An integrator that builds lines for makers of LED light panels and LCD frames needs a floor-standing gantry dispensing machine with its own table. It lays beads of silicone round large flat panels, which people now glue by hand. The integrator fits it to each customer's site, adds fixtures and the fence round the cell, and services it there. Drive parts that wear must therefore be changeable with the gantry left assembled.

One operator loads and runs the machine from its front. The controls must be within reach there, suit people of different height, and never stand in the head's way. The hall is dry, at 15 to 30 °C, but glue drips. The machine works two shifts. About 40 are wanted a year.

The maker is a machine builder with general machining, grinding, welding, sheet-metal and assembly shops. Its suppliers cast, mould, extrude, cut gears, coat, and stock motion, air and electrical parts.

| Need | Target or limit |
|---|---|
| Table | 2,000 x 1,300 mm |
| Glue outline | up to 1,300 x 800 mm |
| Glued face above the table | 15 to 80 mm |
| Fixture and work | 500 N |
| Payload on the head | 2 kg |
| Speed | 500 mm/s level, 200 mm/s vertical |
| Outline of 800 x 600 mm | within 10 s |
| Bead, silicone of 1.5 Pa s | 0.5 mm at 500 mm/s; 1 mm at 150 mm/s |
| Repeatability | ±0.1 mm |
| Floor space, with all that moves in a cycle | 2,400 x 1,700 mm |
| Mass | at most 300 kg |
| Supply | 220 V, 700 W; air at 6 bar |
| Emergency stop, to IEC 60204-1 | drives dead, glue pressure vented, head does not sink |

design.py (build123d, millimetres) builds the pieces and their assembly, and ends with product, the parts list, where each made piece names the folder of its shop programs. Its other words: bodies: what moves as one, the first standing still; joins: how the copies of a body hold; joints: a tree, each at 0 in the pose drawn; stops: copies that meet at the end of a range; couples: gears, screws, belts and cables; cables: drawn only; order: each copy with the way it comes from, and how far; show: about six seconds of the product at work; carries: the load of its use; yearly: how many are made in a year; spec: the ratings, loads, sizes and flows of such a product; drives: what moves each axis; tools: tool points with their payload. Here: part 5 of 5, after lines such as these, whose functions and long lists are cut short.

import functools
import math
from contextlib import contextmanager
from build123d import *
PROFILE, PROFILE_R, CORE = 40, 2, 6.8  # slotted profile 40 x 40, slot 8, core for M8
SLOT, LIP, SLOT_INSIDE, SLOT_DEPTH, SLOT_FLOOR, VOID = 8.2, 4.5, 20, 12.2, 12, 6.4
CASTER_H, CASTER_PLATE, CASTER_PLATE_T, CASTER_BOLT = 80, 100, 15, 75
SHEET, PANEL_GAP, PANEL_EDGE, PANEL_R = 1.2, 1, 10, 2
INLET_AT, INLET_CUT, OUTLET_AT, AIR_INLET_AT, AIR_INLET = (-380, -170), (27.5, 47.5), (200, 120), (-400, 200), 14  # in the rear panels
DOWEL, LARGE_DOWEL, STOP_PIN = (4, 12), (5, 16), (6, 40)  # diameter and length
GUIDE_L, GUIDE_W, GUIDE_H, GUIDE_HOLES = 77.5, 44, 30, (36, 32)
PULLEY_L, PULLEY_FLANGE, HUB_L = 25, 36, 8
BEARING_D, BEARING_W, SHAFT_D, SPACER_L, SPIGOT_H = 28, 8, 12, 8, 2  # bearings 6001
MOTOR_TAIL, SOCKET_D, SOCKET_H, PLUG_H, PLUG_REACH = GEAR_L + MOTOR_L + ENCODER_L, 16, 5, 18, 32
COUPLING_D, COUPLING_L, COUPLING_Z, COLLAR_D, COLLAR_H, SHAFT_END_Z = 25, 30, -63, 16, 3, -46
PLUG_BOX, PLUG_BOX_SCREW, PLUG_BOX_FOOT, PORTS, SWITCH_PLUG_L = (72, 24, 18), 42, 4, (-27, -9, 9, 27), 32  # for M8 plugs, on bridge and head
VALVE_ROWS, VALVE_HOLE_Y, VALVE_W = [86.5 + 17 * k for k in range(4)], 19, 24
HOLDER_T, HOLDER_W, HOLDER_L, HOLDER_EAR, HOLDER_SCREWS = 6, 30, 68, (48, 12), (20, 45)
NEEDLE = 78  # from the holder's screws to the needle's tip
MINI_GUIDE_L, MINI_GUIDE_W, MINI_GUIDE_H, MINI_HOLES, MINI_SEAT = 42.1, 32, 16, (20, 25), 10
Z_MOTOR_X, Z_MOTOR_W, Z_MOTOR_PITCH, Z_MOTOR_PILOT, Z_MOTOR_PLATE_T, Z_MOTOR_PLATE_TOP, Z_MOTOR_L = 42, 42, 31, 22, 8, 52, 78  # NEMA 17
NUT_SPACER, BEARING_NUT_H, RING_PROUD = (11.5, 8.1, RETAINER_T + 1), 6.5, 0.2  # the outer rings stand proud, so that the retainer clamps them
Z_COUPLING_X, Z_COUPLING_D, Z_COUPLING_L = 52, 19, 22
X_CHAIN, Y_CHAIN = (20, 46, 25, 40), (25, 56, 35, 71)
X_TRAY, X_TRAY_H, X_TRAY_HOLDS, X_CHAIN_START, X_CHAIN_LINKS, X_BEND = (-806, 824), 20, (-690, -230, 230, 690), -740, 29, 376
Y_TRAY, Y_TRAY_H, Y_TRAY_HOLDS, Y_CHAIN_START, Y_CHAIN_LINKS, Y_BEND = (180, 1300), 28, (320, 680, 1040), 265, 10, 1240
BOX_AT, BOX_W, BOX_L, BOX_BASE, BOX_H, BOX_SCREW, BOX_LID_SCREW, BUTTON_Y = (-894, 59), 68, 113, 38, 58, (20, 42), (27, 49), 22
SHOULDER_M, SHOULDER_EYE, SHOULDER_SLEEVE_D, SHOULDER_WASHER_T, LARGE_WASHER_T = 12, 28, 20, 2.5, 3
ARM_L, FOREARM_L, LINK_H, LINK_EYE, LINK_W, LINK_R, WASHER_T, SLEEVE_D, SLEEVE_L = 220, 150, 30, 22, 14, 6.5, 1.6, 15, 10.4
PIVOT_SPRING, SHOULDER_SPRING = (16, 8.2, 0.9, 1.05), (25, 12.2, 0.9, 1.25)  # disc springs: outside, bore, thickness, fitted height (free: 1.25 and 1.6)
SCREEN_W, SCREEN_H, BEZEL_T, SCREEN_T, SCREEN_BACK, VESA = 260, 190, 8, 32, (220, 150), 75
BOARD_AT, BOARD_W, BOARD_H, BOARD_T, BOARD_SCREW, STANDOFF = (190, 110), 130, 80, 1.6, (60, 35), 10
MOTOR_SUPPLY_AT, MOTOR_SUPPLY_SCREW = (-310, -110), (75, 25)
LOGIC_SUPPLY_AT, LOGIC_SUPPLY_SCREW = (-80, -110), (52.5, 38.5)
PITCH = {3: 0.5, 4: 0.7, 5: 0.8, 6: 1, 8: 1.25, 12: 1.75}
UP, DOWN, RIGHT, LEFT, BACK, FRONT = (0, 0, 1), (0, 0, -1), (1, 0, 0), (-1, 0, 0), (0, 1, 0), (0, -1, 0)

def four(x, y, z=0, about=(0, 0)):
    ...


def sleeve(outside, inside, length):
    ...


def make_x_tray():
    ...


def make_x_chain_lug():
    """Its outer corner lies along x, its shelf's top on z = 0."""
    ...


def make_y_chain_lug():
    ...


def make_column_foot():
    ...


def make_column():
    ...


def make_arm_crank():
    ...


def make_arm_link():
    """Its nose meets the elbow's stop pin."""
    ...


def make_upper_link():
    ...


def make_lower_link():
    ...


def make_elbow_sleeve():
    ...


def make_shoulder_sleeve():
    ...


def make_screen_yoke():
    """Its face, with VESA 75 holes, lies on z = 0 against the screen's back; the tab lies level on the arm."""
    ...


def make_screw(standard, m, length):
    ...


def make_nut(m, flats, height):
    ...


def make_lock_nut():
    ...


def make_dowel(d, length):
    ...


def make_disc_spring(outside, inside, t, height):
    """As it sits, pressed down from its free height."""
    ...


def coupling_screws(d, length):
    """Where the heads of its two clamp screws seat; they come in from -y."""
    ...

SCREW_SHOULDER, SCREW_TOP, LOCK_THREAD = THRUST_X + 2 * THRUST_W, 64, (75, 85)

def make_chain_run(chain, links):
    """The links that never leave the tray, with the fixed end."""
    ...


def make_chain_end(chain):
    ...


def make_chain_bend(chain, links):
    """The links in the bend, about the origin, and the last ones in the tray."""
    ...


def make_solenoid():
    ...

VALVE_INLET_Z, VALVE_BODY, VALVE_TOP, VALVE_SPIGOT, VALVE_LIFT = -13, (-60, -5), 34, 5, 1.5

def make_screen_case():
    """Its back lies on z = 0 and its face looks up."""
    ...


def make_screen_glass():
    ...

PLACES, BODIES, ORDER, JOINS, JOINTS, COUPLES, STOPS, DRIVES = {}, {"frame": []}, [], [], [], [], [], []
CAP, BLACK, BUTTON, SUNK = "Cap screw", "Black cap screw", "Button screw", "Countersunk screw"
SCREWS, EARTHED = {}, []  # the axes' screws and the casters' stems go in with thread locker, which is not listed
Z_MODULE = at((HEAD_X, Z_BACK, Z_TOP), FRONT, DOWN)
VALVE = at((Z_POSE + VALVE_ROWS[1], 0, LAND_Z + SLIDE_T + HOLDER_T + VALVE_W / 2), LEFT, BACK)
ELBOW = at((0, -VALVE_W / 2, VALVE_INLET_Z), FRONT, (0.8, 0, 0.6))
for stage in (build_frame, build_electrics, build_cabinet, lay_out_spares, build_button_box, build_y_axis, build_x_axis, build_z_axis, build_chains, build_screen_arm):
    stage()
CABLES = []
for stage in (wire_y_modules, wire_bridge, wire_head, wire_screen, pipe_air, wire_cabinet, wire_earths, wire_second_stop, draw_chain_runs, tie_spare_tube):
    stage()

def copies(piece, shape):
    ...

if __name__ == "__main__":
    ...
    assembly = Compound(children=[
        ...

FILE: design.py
        *copies("Y chain run", make_chain_run(Y_CHAIN, Y_CHAIN_LINKS)),  # Y chain run
        *copies("Y chain bend", make_chain_bend(Y_CHAIN, 6)),  # Y chain bend
        *copies("Y chain lug", make_y_chain_lug()),  # Y chain lug
        *copies("Y chain end", make_chain_end(Y_CHAIN)),  # Y chain end
        *copies("X tray", make_x_tray()),  # X tray
        *copies("X chain run", make_chain_run(X_CHAIN, X_CHAIN_LINKS)),  # X chain run
        *copies("X chain bend", make_chain_bend(X_CHAIN, 5)),  # X chain bend
        *copies("X chain lug", make_x_chain_lug()),  # X chain lug
        *copies("Solenoid valve", make_solenoid()),  # Solenoid valve
        *copies("X chain end", make_chain_end(X_CHAIN)),  # X chain end
        *copies("Column foot", make_column_foot()),  # Column foot
        *copies("Column", make_column()),  # Column
        *copies("Arm crank", make_arm_crank()),  # Arm crank
        *copies("Shoulder washer", sleeve(24, 13, SHOULDER_WASHER_T)),  # Shoulder washer
        *copies("Lower link", make_lower_link()),  # Lower link
        *copies("Shoulder sleeve", make_shoulder_sleeve()),  # Shoulder sleeve
        *copies("Elbow sleeve", make_elbow_sleeve()),  # Elbow sleeve
        *copies("Friction washer", sleeve(16, 8.4, WASHER_T)),  # Friction washer
        *copies("Arm link", make_arm_link()),  # Arm link
        *copies("Upper link", make_upper_link()),  # Upper link
        *copies("Stop pin", make_dowel(*STOP_PIN)),  # Stop pin
        *copies("Washer M8", sleeve(16, 8.4, WASHER_T)),  # Washer M8
        *copies("Pivot spring", make_disc_spring(*PIVOT_SPRING)),  # Pivot spring
        *copies("Large washer M12", sleeve(37, 13, LARGE_WASHER_T)),  # Large washer M12
        *copies("Shoulder spring", make_disc_spring(*SHOULDER_SPRING)),  # Shoulder spring
        *copies("Jam nut M8", make_nut(8, 13, 4)),  # Jam nut M8
        *copies("Jam nut M12", make_nut(12, 18, 6)),  # Jam nut M12
        *copies("Screen case", make_screen_case()),  # Screen case
        *copies("Screen glass", make_screen_glass()),  # Screen glass
        *copies("Screen yoke", make_screen_yoke()),  # Screen yoke
        *copies("Lock nut M8", make_lock_nut()),  # Lock nut M8
        *copies("Black cap screw M4x16", make_screw("ISO4762", 4, 16)),  # Black cap screw M4x16
        *copies("Black cap screw M5x16", make_screw("ISO4762", 5, 16)),  # Black cap screw M5x16
        *copies("Black cap screw M6x25", make_screw("ISO4762", 6, 25)),  # Black cap screw M6x25
        *copies("Black cap screw M6x30", make_screw("ISO4762", 6, 30)),  # Black cap screw M6x30
        *copies("Black cap screw M8x35", make_screw("ISO4762", 8, 35)),  # Black cap screw M8x35
        *copies("Black cap screw M8x40", make_screw("ISO4762", 8, 40)),  # Black cap screw M8x40
        *copies("Button screw M3x6", make_screw("ISO7380", 3, 6)),  # Button screw M3x6
        *copies("Button screw M3x8", make_screw("ISO7380", 3, 8)),  # Button screw M3x8
        *copies("Button screw M4x6", make_screw("ISO7380", 4, 6)),  # Button screw M4x6
        *copies("Button screw M4x8", make_screw("ISO7380", 4, 8)),  # Button screw M4x8
        *copies("Button screw M4x10", make_screw("ISO7380", 4, 10)),  # Button screw M4x10
        *copies("Button screw M4x12", make_screw("ISO7380", 4, 12)),  # Button screw M4x12
        *copies("Button screw M4x30", make_screw("ISO7380", 4, 30)),  # Button screw M4x30
        *copies("Button screw M5x10", make_screw("ISO7380", 5, 10)),  # Button screw M5x10
        *copies("Button screw M5x12", make_screw("ISO7380", 5, 12)),  # Button screw M5x12
        *copies("Button screw M6x35", make_screw("ISO7380", 6, 35)),  # Button screw M6x35
        *copies("Button screw M8x55", make_screw("ISO7380", 8, 55)),  # Button screw M8x55
        *copies("Button screw M8x60", make_screw("ISO7380", 8, 60)),  # Button screw M8x60
        *copies("Cap screw M3x10", make_screw("ISO4762", 3, 10)),  # Cap screw M3x10
        *copies("Cap screw M3x12", make_screw("ISO4762", 3, 12)),  # Cap screw M3x12
        *copies("Cap screw M3x20", make_screw("ISO4762", 3, 20)),  # Cap screw M3x20
        *copies("Cap screw M3x25", make_screw("ISO4762", 3, 25)),  # Cap screw M3x25
        *copies("Cap screw M4x12", make_screw("ISO4762", 4, 12)),  # Cap screw M4x12
        *copies("Cap screw M4x16", make_screw("ISO4762", 4, 16)),  # Cap screw M4x16
        *copies("Cap screw M4x20", make_screw("ISO4762", 4, 20)),  # Cap screw M4x20
        *copies("Cap screw M4x25", make_screw("ISO4762", 4, 25)),  # Cap screw M4x25
        *copies("Cap screw M4x30", make_screw("ISO4762", 4, 30)),  # Cap screw M4x30
        *copies("Cap screw M5x10", make_screw("ISO4762", 5, 10)),  # Cap screw M5x10
        *copies("Cap screw M5x12", make_screw("ISO4762", 5, 12)),  # Cap screw M5x12
        *copies("Cap screw M5x16", make_screw("ISO4762", 5, 16)),  # Cap screw M5x16
        *copies("Cap screw M5x20", make_screw("ISO4762", 5, 20)),  # Cap screw M5x20
        *copies("Cap screw M5x25", make_screw("ISO4762", 5, 25)),  # Cap screw M5x25
        *copies("Cap screw M5x45", make_screw("ISO4762", 5, 45)),  # Cap screw M5x45
        *copies("Cap screw M6x20", make_screw("ISO4762", 6, 20)),  # Cap screw M6x20
        *copies("Cap screw M8x16", make_screw("ISO4762", 8, 16)),  # Cap screw M8x16
        *copies("Cap screw M8x45", make_screw("ISO4762", 8, 45)),  # Cap screw M8x45
        *copies("Cap screw M8x130", make_screw("ISO4762", 8, 130)),  # Cap screw M8x130
        *copies("Cap screw M12x150", make_screw("ISO4762", 12, 150)),  # Cap screw M12x150
        *copies("Countersunk screw M3x10", make_screw("ISO10642", 3, 10)),  # Countersunk screw M3x10
        *copies("Countersunk screw M4x12", make_screw("ISO10642", 4, 12)),  # Countersunk screw M4x12
        *copies("Countersunk screw M5x12", make_screw("ISO10642", 5, 12)),  # Countersunk screw M5x12
        *copies("Countersunk screw M5x16", make_screw("ISO10642", 5, 16)),  # Countersunk screw M5x16
        *copies("Countersunk screw M6x20", make_screw("ISO10642", 6, 20)),  # Countersunk screw M6x20
        *copies("Countersunk screw M8x25", make_screw("ISO10642", 8, 25)),  # Countersunk screw M8x25
        *copies("Countersunk screw M8x30", make_screw("ISO10642", 8, 30)),  # Countersunk screw M8x30
        *copies("Countersunk screw M8x70", make_screw("ISO10642", 8, 70)),  # Countersunk screw M8x70
    ])


PLATE, SECTION, STEEL, GALVANISED = "aluminium 6061-T6", "aluminium 6063-T6", "steel DC01", "galvanised steel DX51D"
MADE = {
    (SECTION, "anodised aluminium"): ["Corner post", "Mid post", "Long rail", "Side rail", "Y base", "X base", "Z base", "Y cover", "X cover", "Z cover", "Backing tube"],
    (PLATE, "anodised aluminium"): ["Riser", "Carriage", "Z carriage", "Bridge plate", "Bridge knee", "Slide plate", "Valve holder", "Column foot", "Column", "Arm crank", "Bearing housing", "Motor mount"],
    (PLATE, "aluminium"): ["Table", "Caster plate", "Belt anchor", "Stop block", "Bearing spacer", "Inner spacer", "Idler spacer", "Draw block", "Z motor plate", "Thrust block", "Bearing retainer", "Tail block", "Tray arm"],
    (PLATE, "#9a9d9c paint"): ["End cap", "Top cap", "Arm link", "Upper link", "Lower link", "Elbow sleeve", "Shoulder sleeve"],
    ("aluminium 5052-H32", "aluminium"): ["X tray", "Y tray", "X chain lug", "Y chain lug", "Spares pan"],
    (STEEL, "#dfe3dc paint"): ["Door", "Front panel", "Rear panel", "Inlet panel", "Side panel", "Vent panel"],
    ("mild steel S235", "#9a9d9c paint"): ["Screen yoke"],
    ("mild steel S235", "zinc steel"): ["Cover stiffener"],
    (GALVANISED, "zinc steel"): ["Floor", "Back plate", "Partition"],
    ("steel C45", "blackened steel"): ["Pulley shaft", "Idler axle", "Nut spacer", "Belt clamp"],
    ("FR4", "green plastic"): ["Interface board"],
}


def unit(name, material, finish, grams, *threads, **words):
    return {"bought": name, "material": material, "finish": finish, "grams": grams, **({"threads": [t for ts in threads for t in ts]} if threads else {}), **words}


def thread(male, m, points, way, length, pitch=None):
    """Threads that start at the points and run along way."""
    return [{"male": male, "d": m, "pitch": pitch or PITCH[m], "from": list(p), "to": [round(a + length * b, 3) for a, b in zip(p, way)]} for p in points]


def tapped(*words):
    return thread(False, *words)


def stud(*words):
    return thread(True, *words)


def coupling_threads(d, length):
    return tapped(3, [(x, 0.5, z) for x, _, z in coupling_screws(d, length)], BACK, d / 3)


CASTER, HINGE, BALL_SCREW, VALVE_NAME = "levelling caster 50 mm, M12 stem, 250 kg", "zinc hinge 60 x 40", "ball screw 12 x 10 with flanged nut", "needle dispensing valve, air operated, 7 bar"
MOTOR = "closed-loop stepper motor NEMA 23, 1.2 N m, 48 V 2.8 A, with encoder and planetary gearbox 4:1, 8 arcmin"
Z_MOTOR = "closed-loop stepper motor NEMA 17, 0.5 N m, 48 V 1.7 A, with encoder and 24 V brake"
X_CHAIN_NAME, Y_CHAIN_NAME = "cable drag chain 15 x 40, R40", "cable drag chain 18 x 50, R70"
START, STOP, TOUCH_SCREEN = "push button 22 mm, green", "emergency stop button 22 mm, latching mushroom", "touch screen 10.2 inch, 24 V 6 W"
BOUGHT = {
    **{f"Slot nut M{m}": unit(f"slot nut 8, M{m}, with teeth that pierce the anodising", "steel", "zinc steel", grams, tapped(m, [(0, 0, 1.2 - LIP)], DOWN, 7.6))
       for m, grams in ((8, 13), (6, 13.8), (5, 14.2), (4, 14.5))},
    "Panel block": unit("panel fixing block, slot 8, with M4 nut", "PA6", "grey plastic", 10, tapped(4, [(0, SHEET - PROFILE / 2, PANEL_EDGE)], BACK, 12)),
    "Corner bracket": unit("corner bracket 40 x 40 x 28, die-cast", "aluminium", "aluminium", 41),

    "Caster stem": unit(CASTER, "steel", "zinc steel", 120, stud(12, [(0, 0, CASTER_H)], UP, CASTER_PLATE_T - 1)),
    "Caster body": unit(CASTER, "aluminium", "#e6e2d0 paint", 320),
    "Caster wheel": unit(CASTER, "PA6", "black plastic", 65),
    "Caster jack": unit(CASTER, "PA6", "#a3202a plastic", 60),
    "Caster pad": unit(CASTER, "rubber", "black rubber", 25),
    "Door leaf": unit(HINGE, "zinc", "#85888a paint", 36),
    "Post leaf": unit(HINGE, "zinc", "#85888a paint", 45),
    "Door pull": unit("recessed door pull, snap-in, 108 x 48", "ABS", "black plastic", 18),
    "Door catch": unit("magnetic door catch, 20 N", "PA6", "black plastic", 22),
    "Grommet": unit("rubber grommet for a 50 mm hole", "rubber", "black rubber", 6),
    "Lead bush": unit("rubber grommet for a 14 mm hole, 10 mm wall", "rubber", "black rubber", 0.7),
    "Beam bush": unit("rubber grommet for a 14 mm hole, 14 mm wall", "rubber", "black rubber", 0.9),
    "Cap bush": unit("rubber grommet for a 16 mm hole, 8 mm wall", "rubber", "black rubber", 0.7),
    "Table bush": unit("rubber grommet for a 16 mm hole, 10 mm wall", "rubber", "black rubber", 0.8),
    "Hole plug": unit("rubber plug for a 22 mm button hole", "rubber", "black rubber", 2.4),
    "Cable ring": unit("cable ring 34 x 40, screw-on", "PA6", "grey plastic", 5),
    "Fan": unit("fan 120 x 25, 24 V 3 W", "PBT", "black plastic", 160),
    "Mains inlet": unit("IEC C14 inlet with switch and 6.3 A fuse, 220 V", "PA6", "black plastic", 30),
    "Air inlet": unit("bulkhead push-in union, 8 mm tube", "brass", "nickel", 28, stud(AIR_INLET, [(0, 0, 0)], DOWN, 14, 1)),
    "Air inlet nut": unit("bulkhead nut M14 x 1", "brass", "nickel", 3.2, tapped(AIR_INLET, [(0, 0, 0)], UP, 4, 1)),
    "Motor supply": unit("enclosed power supply 220 V to 48 V 12.5 A, 600 W, with terminal cover", "aluminium", "aluminium", 980, tapped(4, four(*MOTOR_SUPPLY_SCREW), UP, 5)),
    "Logic supply": unit("enclosed power supply 220 V to 24 V 4.5 A, 108 W, with terminal cover", "aluminium", "aluminium", 340, tapped(3, four(*LOGIC_SUPPLY_SCREW), UP, 5)),
    "Driver": unit("closed-loop stepper driver 48 V, 6 A peak", "aluminium", "black paint", 280),
    "Controller": unit("dispensing motion controller, 4 axes, 24 V 8 W", "steel", "dark grey paint", 620),
    "Mains filter": unit("mains filter 220 V 6 A", "steel", "zinc steel", 180),
    "Shut-off valve": unit("shut-off valve 3/2, hand operated, venting, lockable, G1/4, 10 bar", "aluminium", "grey paint", 190),
    "Regulator": unit("air filter regulator with gauge, G1/4, 10 bar", "aluminium", "grey paint", 330),
    "Glue regulator": unit("precision air regulator with gauge, relieving, G1/4, 0 to 6 bar", "aluminium", "grey paint", 300),
    "Dump valve": unit("solenoid valve 3/2, 24 V 3 W, G1/4, vents its outlet without current", "aluminium", "grey paint", 210),
    "DIN rail": unit("DIN rail 35 x 7.5 x 200", "steel", "zinc steel", 72),
    "Breaker": unit("circuit breaker, 2 poles, 220 V C6", "PA6", "white plastic", 220),
    "Contactor": unit("contactor 18 A, coil 24 V", "PA6", "grey plastic", 380),
    "Safety relay": unit("safety relay, 2 channels, 24 V", "PA6", "yellow plastic", 190),
    "Fuse terminals": unit("fused terminal blocks, 4 x 6.3 A", "PA6", "grey plastic", 130),
    "Earth terminal": unit("ring terminal M4, 1.5 mm2", "copper", "tin", 2),
    "Earth bar": unit("earth bar 8 x 8, 16 ways", "brass", "brass", 68),
    "Weld stud": unit("weld stud M4 x 8, ISO 13918 PT, steel 4.8, copper plated", "mild steel S235", "copper plated steel", 0.8, stud(4, [(0, 0, 2)], UP, 6)),
    "Toothed washer": unit("toothed lock washer M4, DIN 6798 A", "spring steel", "zinc steel", 0.2),
    "Standoff": unit("hexagon standoff M3 x 10, male and female", "brass", "brass", 2.2, stud(3, [(0, 0, 0)], DOWN, 6), tapped(3, [(0, 0, STANDOFF)], DOWN, 6)),
    "Glue pot": unit("glue pressure pot 3 l, 7 bar, with relief valve and lift-out liner", "aluminium", "aluminium", 2500),
    "Y rail": unit("profile rail size 20, 1168 long", "steel", "steel", 2580),
    "X rail": unit("profile rail size 20, 1728 long", "steel", "steel", 3820),
    "Guide block": unit("linear guide block size 20, ball", "steel", "steel", 300, tapped(5, four(GUIDE_HOLES[0] / 2, GUIDE_HOLES[1] / 2, GUIDE_H), DOWN, 6)),
    "Z rail": unit("miniature profile rail size 15, 200 long", "steel", "steel", 212),
    "Z guide block": unit("miniature linear guide block size 15, ball", "steel", "steel", 59, tapped(3, four(MINI_HOLES[0] / 2, MINI_HOLES[1] / 2, MINI_GUIDE_H), DOWN, 4)),
    "Buffer": unit("polyurethane buffer 12 x 25, 90 Shore A, 150 N/mm, 4.5 J, M4 stud", "TPU", "black rubber", 4, stud(4, [(0, 0, 0)], DOWN, 6)),
    "Tail buffer": unit("rubber buffer 10 x 20, M4 stud", "rubber", "black rubber", 2.6, stud(4, [(0, 0, 0)], DOWN, 6)),
    "Z buffer": unit("rubber buffer 10 x 10, M4 stud", "rubber", "black rubber", 1.6, stud(4, [(0, 0, 0)], DOWN, 6)),
    "Proximity switch": unit("inductive proximity switch 24 V, NPN, 4 mm", "PBT", "black plastic", 5, tapped(3, [(0, 0, 0)], UP, 7)),
    "Cover glide": unit("self-adhesive glide pad 14 x 40 x 1, nylon", "PA6", "white plastic", 0.6),
    "Idler": unit("toothed idler pulley HTD 5M, 20 teeth, for a 20 mm belt", "aluminium", "aluminium", 23),
    "Pulley": unit("timing pulley HTD 5M, 20 teeth, bore 12", "aluminium", "aluminium", 44, *[tapped(4, [(way[0] * SHAFT_D / 2, way[1] * SHAFT_D / 2, -HUB_L / 2)], way, 5.5) for way in (RIGHT, BACK)]),
    "Y belt": unit("timing belt HTD 5M x 20, steel cord, open-ended, 2255 long", "rubber", "black rubber", 180, flexible=True),
    "X belt": unit("timing belt HTD 5M x 20, steel cord, open-ended, 3780 long", "rubber", "black rubber", 305, flexible=True),
    "Circlip": unit("external circlip DIN 471, 12 x 1", "spring steel", "blackened steel", 0.5, flexible=True),
    "Coupling": unit("clamp coupling 25 x 30, bores 8 and 8", "aluminium", "aluminium", 33, coupling_threads(COUPLING_D, COUPLING_L)),
    "Z coupling": unit("clamp coupling 19 x 22, bores 5 and 6", "aluminium", "aluminium", 13, coupling_threads(Z_COUPLING_D, Z_COUPLING_L)),
    "Motor": unit(MOTOR, "steel", "black paint", 1000, stud(SOCKET_D, [(0, 0, -MOTOR_TAIL)], DOWN, SOCKET_H, 0.75)),
    "Motor rotor": unit(MOTOR, "steel", "steel", 205),
    "Gearbox output": unit(MOTOR, "steel", "steel", 140),
    "Motor plug": unit("angled plug M16, 12 poles, keyed, 3 A", "PA6", "black plastic", 14, tapped(SOCKET_D, [(0, 0, 0)], UP, SOCKET_H + 1, 0.75)),
    "Plug box": unit("junction box, 4 sockets M8, 24 V, with its cable", "PBT", "black plastic", 45, tapped(8, [(x, 0, PLUG_BOX[2]) for x in PORTS], DOWN, 7, 1)),
    "Switch plug": unit("moulded plug M8, 3 poles, keyed", "PA6", "black plastic", 5, stud(8, [(0, 0, 0)], DOWN, 6, 1)),
    "Z motor": unit(Z_MOTOR, "steel", "black paint", 510, tapped(3, four(Z_MOTOR_PITCH / 2, Z_MOTOR_PITCH / 2), DOWN, 4.5), stud(SOCKET_D, [(0, 0, -Z_MOTOR_L)], DOWN, SOCKET_H, 0.75)),
    "Z motor rotor": unit(Z_MOTOR, "steel", "steel", 100),
    "Ball screw": unit(BALL_SCREW, "steel", "steel", 160, stud(8, [(0, 0, LOCK_THREAD[0])], UP, LOCK_THREAD[1] - LOCK_THREAD[0], 1)),
    "Ball nut": unit(BALL_SCREW, "steel", "steel", 135),
    "Bearing nut": unit("bearing lock nut M8 x 1, 14 square, with set screw", "steel", "blackened steel", 7, tapped(8, [(0, 0, 0)], UP, BEARING_NUT_H, 1)),
    "Bearing 708 inner ring": unit("angular contact ball bearing 708, 8 x 22 x 7", "steel", "steel", 4),
    "Bearing 708 outer ring": unit("angular contact ball bearing 708, 8 x 22 x 7", "steel", "steel", 8),
    "Valve body": unit(VALVE_NAME, "aluminium", "#3358a8 paint", 75, tapped(4, [(0, VALVE_W / 2, -x) for x in HOLDER_SCREWS], FRONT, 7), tapped(5, [(0, -VALVE_W / 2, VALVE_INLET_Z)], BACK, 6),
                       *[tapped(12, [(0, 0, z)], way, VALVE_SPIGOT, 1) for z, way in zip(VALVE_BODY, (UP, DOWN))]),
    "Valve cylinder": unit(VALVE_NAME, "stainless steel", "stainless steel", 80, stud(12, [(0, 0, VALVE_BODY[1])], DOWN, VALVE_SPIGOT - 0.5, 1)),
    "Valve needle": unit(VALVE_NAME, "stainless steel", "stainless steel", 8),
    "Valve outlet": unit(VALVE_NAME, "PTFE", "white plastic", 13, stud(12, [(0, 0, VALVE_BODY[0])], UP, VALVE_SPIGOT - 0.5, 1)),
    "Glue elbow": unit("push-in elbow M5, 6 mm tube", "PBT", "black plastic", 7, stud(5, [(0, 0, 0)], DOWN, 4)),
    "Solenoid valve": unit("solenoid valve 3/2, 24 V 2.5 W, M5", "aluminium", "black plastic", 85),
    "X chain run": unit(X_CHAIN_NAME + ", fixed end and links", "PA6", "black plastic", 280),
    "X chain bend": unit(X_CHAIN_NAME + ", links", "PA6", "black plastic", 95),
    "X chain end": unit(X_CHAIN_NAME + ", moving end", "PA6", "black plastic", 14),
    "Y chain run": unit(Y_CHAIN_NAME + ", fixed end and links", "PA6", "black plastic", 170),
    "Y chain bend": unit(Y_CHAIN_NAME + ", links", "PA6", "black plastic", 180),
    "Y chain end": unit(Y_CHAIN_NAME + ", moving end", "PA6", "black plastic", 18),
    "Box base": unit("button box for two 22 mm buttons, base", "ABS", "black plastic", 66, tapped(4, four(*BOX_LID_SCREW, BOX_BASE), DOWN, 14)),
    "Box lid": unit("button box for two 22 mm buttons, lid", "ABS", "#f2d81c plastic", 39),
    "Start button barrel": unit(START, "zinc", "chrome", 30, stud(22, [(0, 0, -2.5)], DOWN, 11.5, 1.5)),
    "Start button cap": unit(START, "PC", "#1c7a4c plastic", 2.6),
    "Start contacts": unit("contact block 1 NO, 24 V 3 A", "PA6", "dark grey plastic", 28, tapped(22, [(0, 0, -2.5)], DOWN, 12.5, 1.5)),
    "Stop button barrel": unit(STOP, "zinc", "chrome", 30, stud(22, [(0, 0, -2.5)], DOWN, 11.5, 1.5)),
    "Stop button mushroom": unit(STOP, "PC", "#c8323c plastic", 16),
    "Stop contacts": unit("contact block 2 NC, 24 V 3 A", "PA6", "dark grey plastic", 32, tapped(22, [(0, 0, -2.5)], DOWN, 12.5, 1.5)),
    "Screen case": unit(TOUCH_SCREEN, "ABS", "#1e2022 plastic", 950, tapped(4, four(VESA / 2, VESA / 2), UP, 9)),
    "Screen glass": unit(TOUCH_SCREEN, "glass", "#23252f paint", 125),
    "Tube coil": unit("spare polyethylene tube 8 x 5, coiled", "HDPE", "white plastic", 115),
    "Stop pin": unit("hardened dowel pin 6 m6 x 40, steel, ISO 8734", "hardened steel, 60 HRC", "ground steel", 8.88),
    "Pivot spring": unit("disc spring 16 x 8.2 x 0.9 to DIN 2093 A, pressed to 800 N", "spring steel", "blackened steel", 1.05),
    "Shoulder spring": unit("disc spring 25 x 12.2 x 0.9 to DIN 2093 B, pressed to 650 N", "spring steel", "blackened steel", 2.64),
    "Large washer M4": unit("large washer ISO7093 M4, 12 x 1", "steel", "zinc steel", 0.8),
    "Large washer M12": unit("large washer ISO7093 M12, 37 x 3", "steel", "zinc steel", 22),
    "Friction washer": {"bought": "NYLON M8"},
    "Shoulder washer": {"bought": "NYLON M12"},
    "Washer M5": {"bought": "ISO7089 M5"},
    "Washer M6": {"bought": "ISO7089 M6"},
    "Washer M8": {"bought": "ISO7089 M8"},
    "Nut M4": {"bought": "ISO4032 M4"},
    "Nut M5": {"bought": "ISO4032 M5"},
    "Lock nut M8": {"bought": "ISO7040 M8"},
    "Jam nut M8": {"bought": "ISO4035 M8"},
    "Jam nut M12": {"bought": "ISO4035 M12"},
    "Clinch nut M3": {"bought": "CLINCH M3"},
    "Clinch nut M4": {"bought": "CLINCH M4"},
    "Clinch nut M5": {"bought": "CLINCH M5"},
    "Set screw M4x6": {"bought": "ISO4026 M4x6"},
    "Dowel 4x12": {"bought": "ISO2338 4x12"},
    "Dowel 5x16": {"bought": "ISO2338 5x16"},
    **{f"Bearing {size} {ring} ring": {"bought": f"BEARING {size}"} for size in (6001, 6900, 626) for ring in ("inner", "outer")},
    **{name: {"bought": f"{standard} M{m}x{length}", "finish": "blackened steel" if name.startswith(BLACK) else "zinc steel"} for name, (standard, m, length) in SCREWS.items()},
}


def on_valve(place):
    return [round(v, 1) for v in (Z_MODULE * VALVE * place).position]


product = {
    "name": "Gantry glue dispenser",
    "yearly": 40,
    "pieces": {**{name: {"folder": name.lower().replace(" ", "_"), "material": material, "finish": finish} for (material, finish), names in MADE.items() for name in names}, **BOUGHT},
    "bodies": BODIES,
    "joins": JOINS,
    "joints": sorted(JOINTS, key=lambda j: ["frame", "bridge", "saddle", "slide", "arm", "forearm"].index(j["on"])),
    "stops": STOPS,
    "couples": COUPLES,
    "drives": DRIVES,
    "tools": [{"on": "Valve outlet-1", "at": on_valve(Pos(0, 0, -NEEDLE)), "payload_kg": 2}],
    # 220 V, 3.6 A: inlet with switch and fuse, filter, breaker, both supplies, all behind screwed panels. The earth goes to the bar,
    #   and from there to back plate, floor, frame, partition, table, each panel and each door; toothed slot nuts and bare threads bond the profiles.
    # 48 V, 12.5 A: motor supply, contactor, a 6.3 A fuse for each of the four drivers (left Y, right Y, X: 2.8 A; Z: 1.7 A).
    #   Each driver reaches its motor and encoder by one screened lead with a plug at the motor, and takes its pulses from the controller.
    # 24 V, 4.5 A: logic supply, interface board (2 A fuse), and from its plugs the controller, the screen with its serial line, four Y switches,
    #   the bridge's plug box (two X switches), the head's plug box (two Z switches, solenoid), Z brake, dump valve, start button, fan and safety relay.
    # Stop buttons: two contacts each, joined in series beside the safety relay, which drops the contactor and the 24 V of brake, solenoid and dump valve: the pot vents.
    # Air, 6 bar: inlet, shut-off valve, filter regulator, solenoid, valve's cylinder; after the filter also glue regulator, dump valve, glue pot.
    # Glue: 4 bar pushes 0.15 ml/s of a thin silicone (1.5 Pa s) through 5.6 m of tube and the needle: a bead of 1 mm at 190 mm/s, of 0.6 mm at 500.
    "cables": CABLES,
    "order": ORDER,
    "show": [
        {"move": {"z": -75}, "seconds": 0.5},
        {"move": {"needle": VALVE_LIFT}, "seconds": 0.1},
        {"move": {"y": -600}, "seconds": 1.2, "steady": True},
        {"move": {"x": 800}, "seconds": 1.6, "steady": True},
        {"move": {"y": 0}, "seconds": 1.2, "steady": True},
        {"move": {"x": 0}, "seconds": 1.6, "steady": True},
        {"move": {"needle": 0}, "seconds": 0.1},
        {"move": {"z": 0}, "seconds": 0.5},
    ],
    "carries": [{"on": ["Table-1"], "newtons": 500}],  # fixture and work
    "spec": {
        "grams": 255000,
        "volts": 220,
        "watts": 700,
        "flows": [{"of": "silicone glue", "bar": 4, "in": on_valve(ELBOW * Pos(20, 0, 12)), "out": on_valve(Pos(0, 0, 1 - NEEDLE)), "open": {"needle": VALVE_LIFT}, "shut": {"needle": 0}, "bore": 0.8}],
    },
}
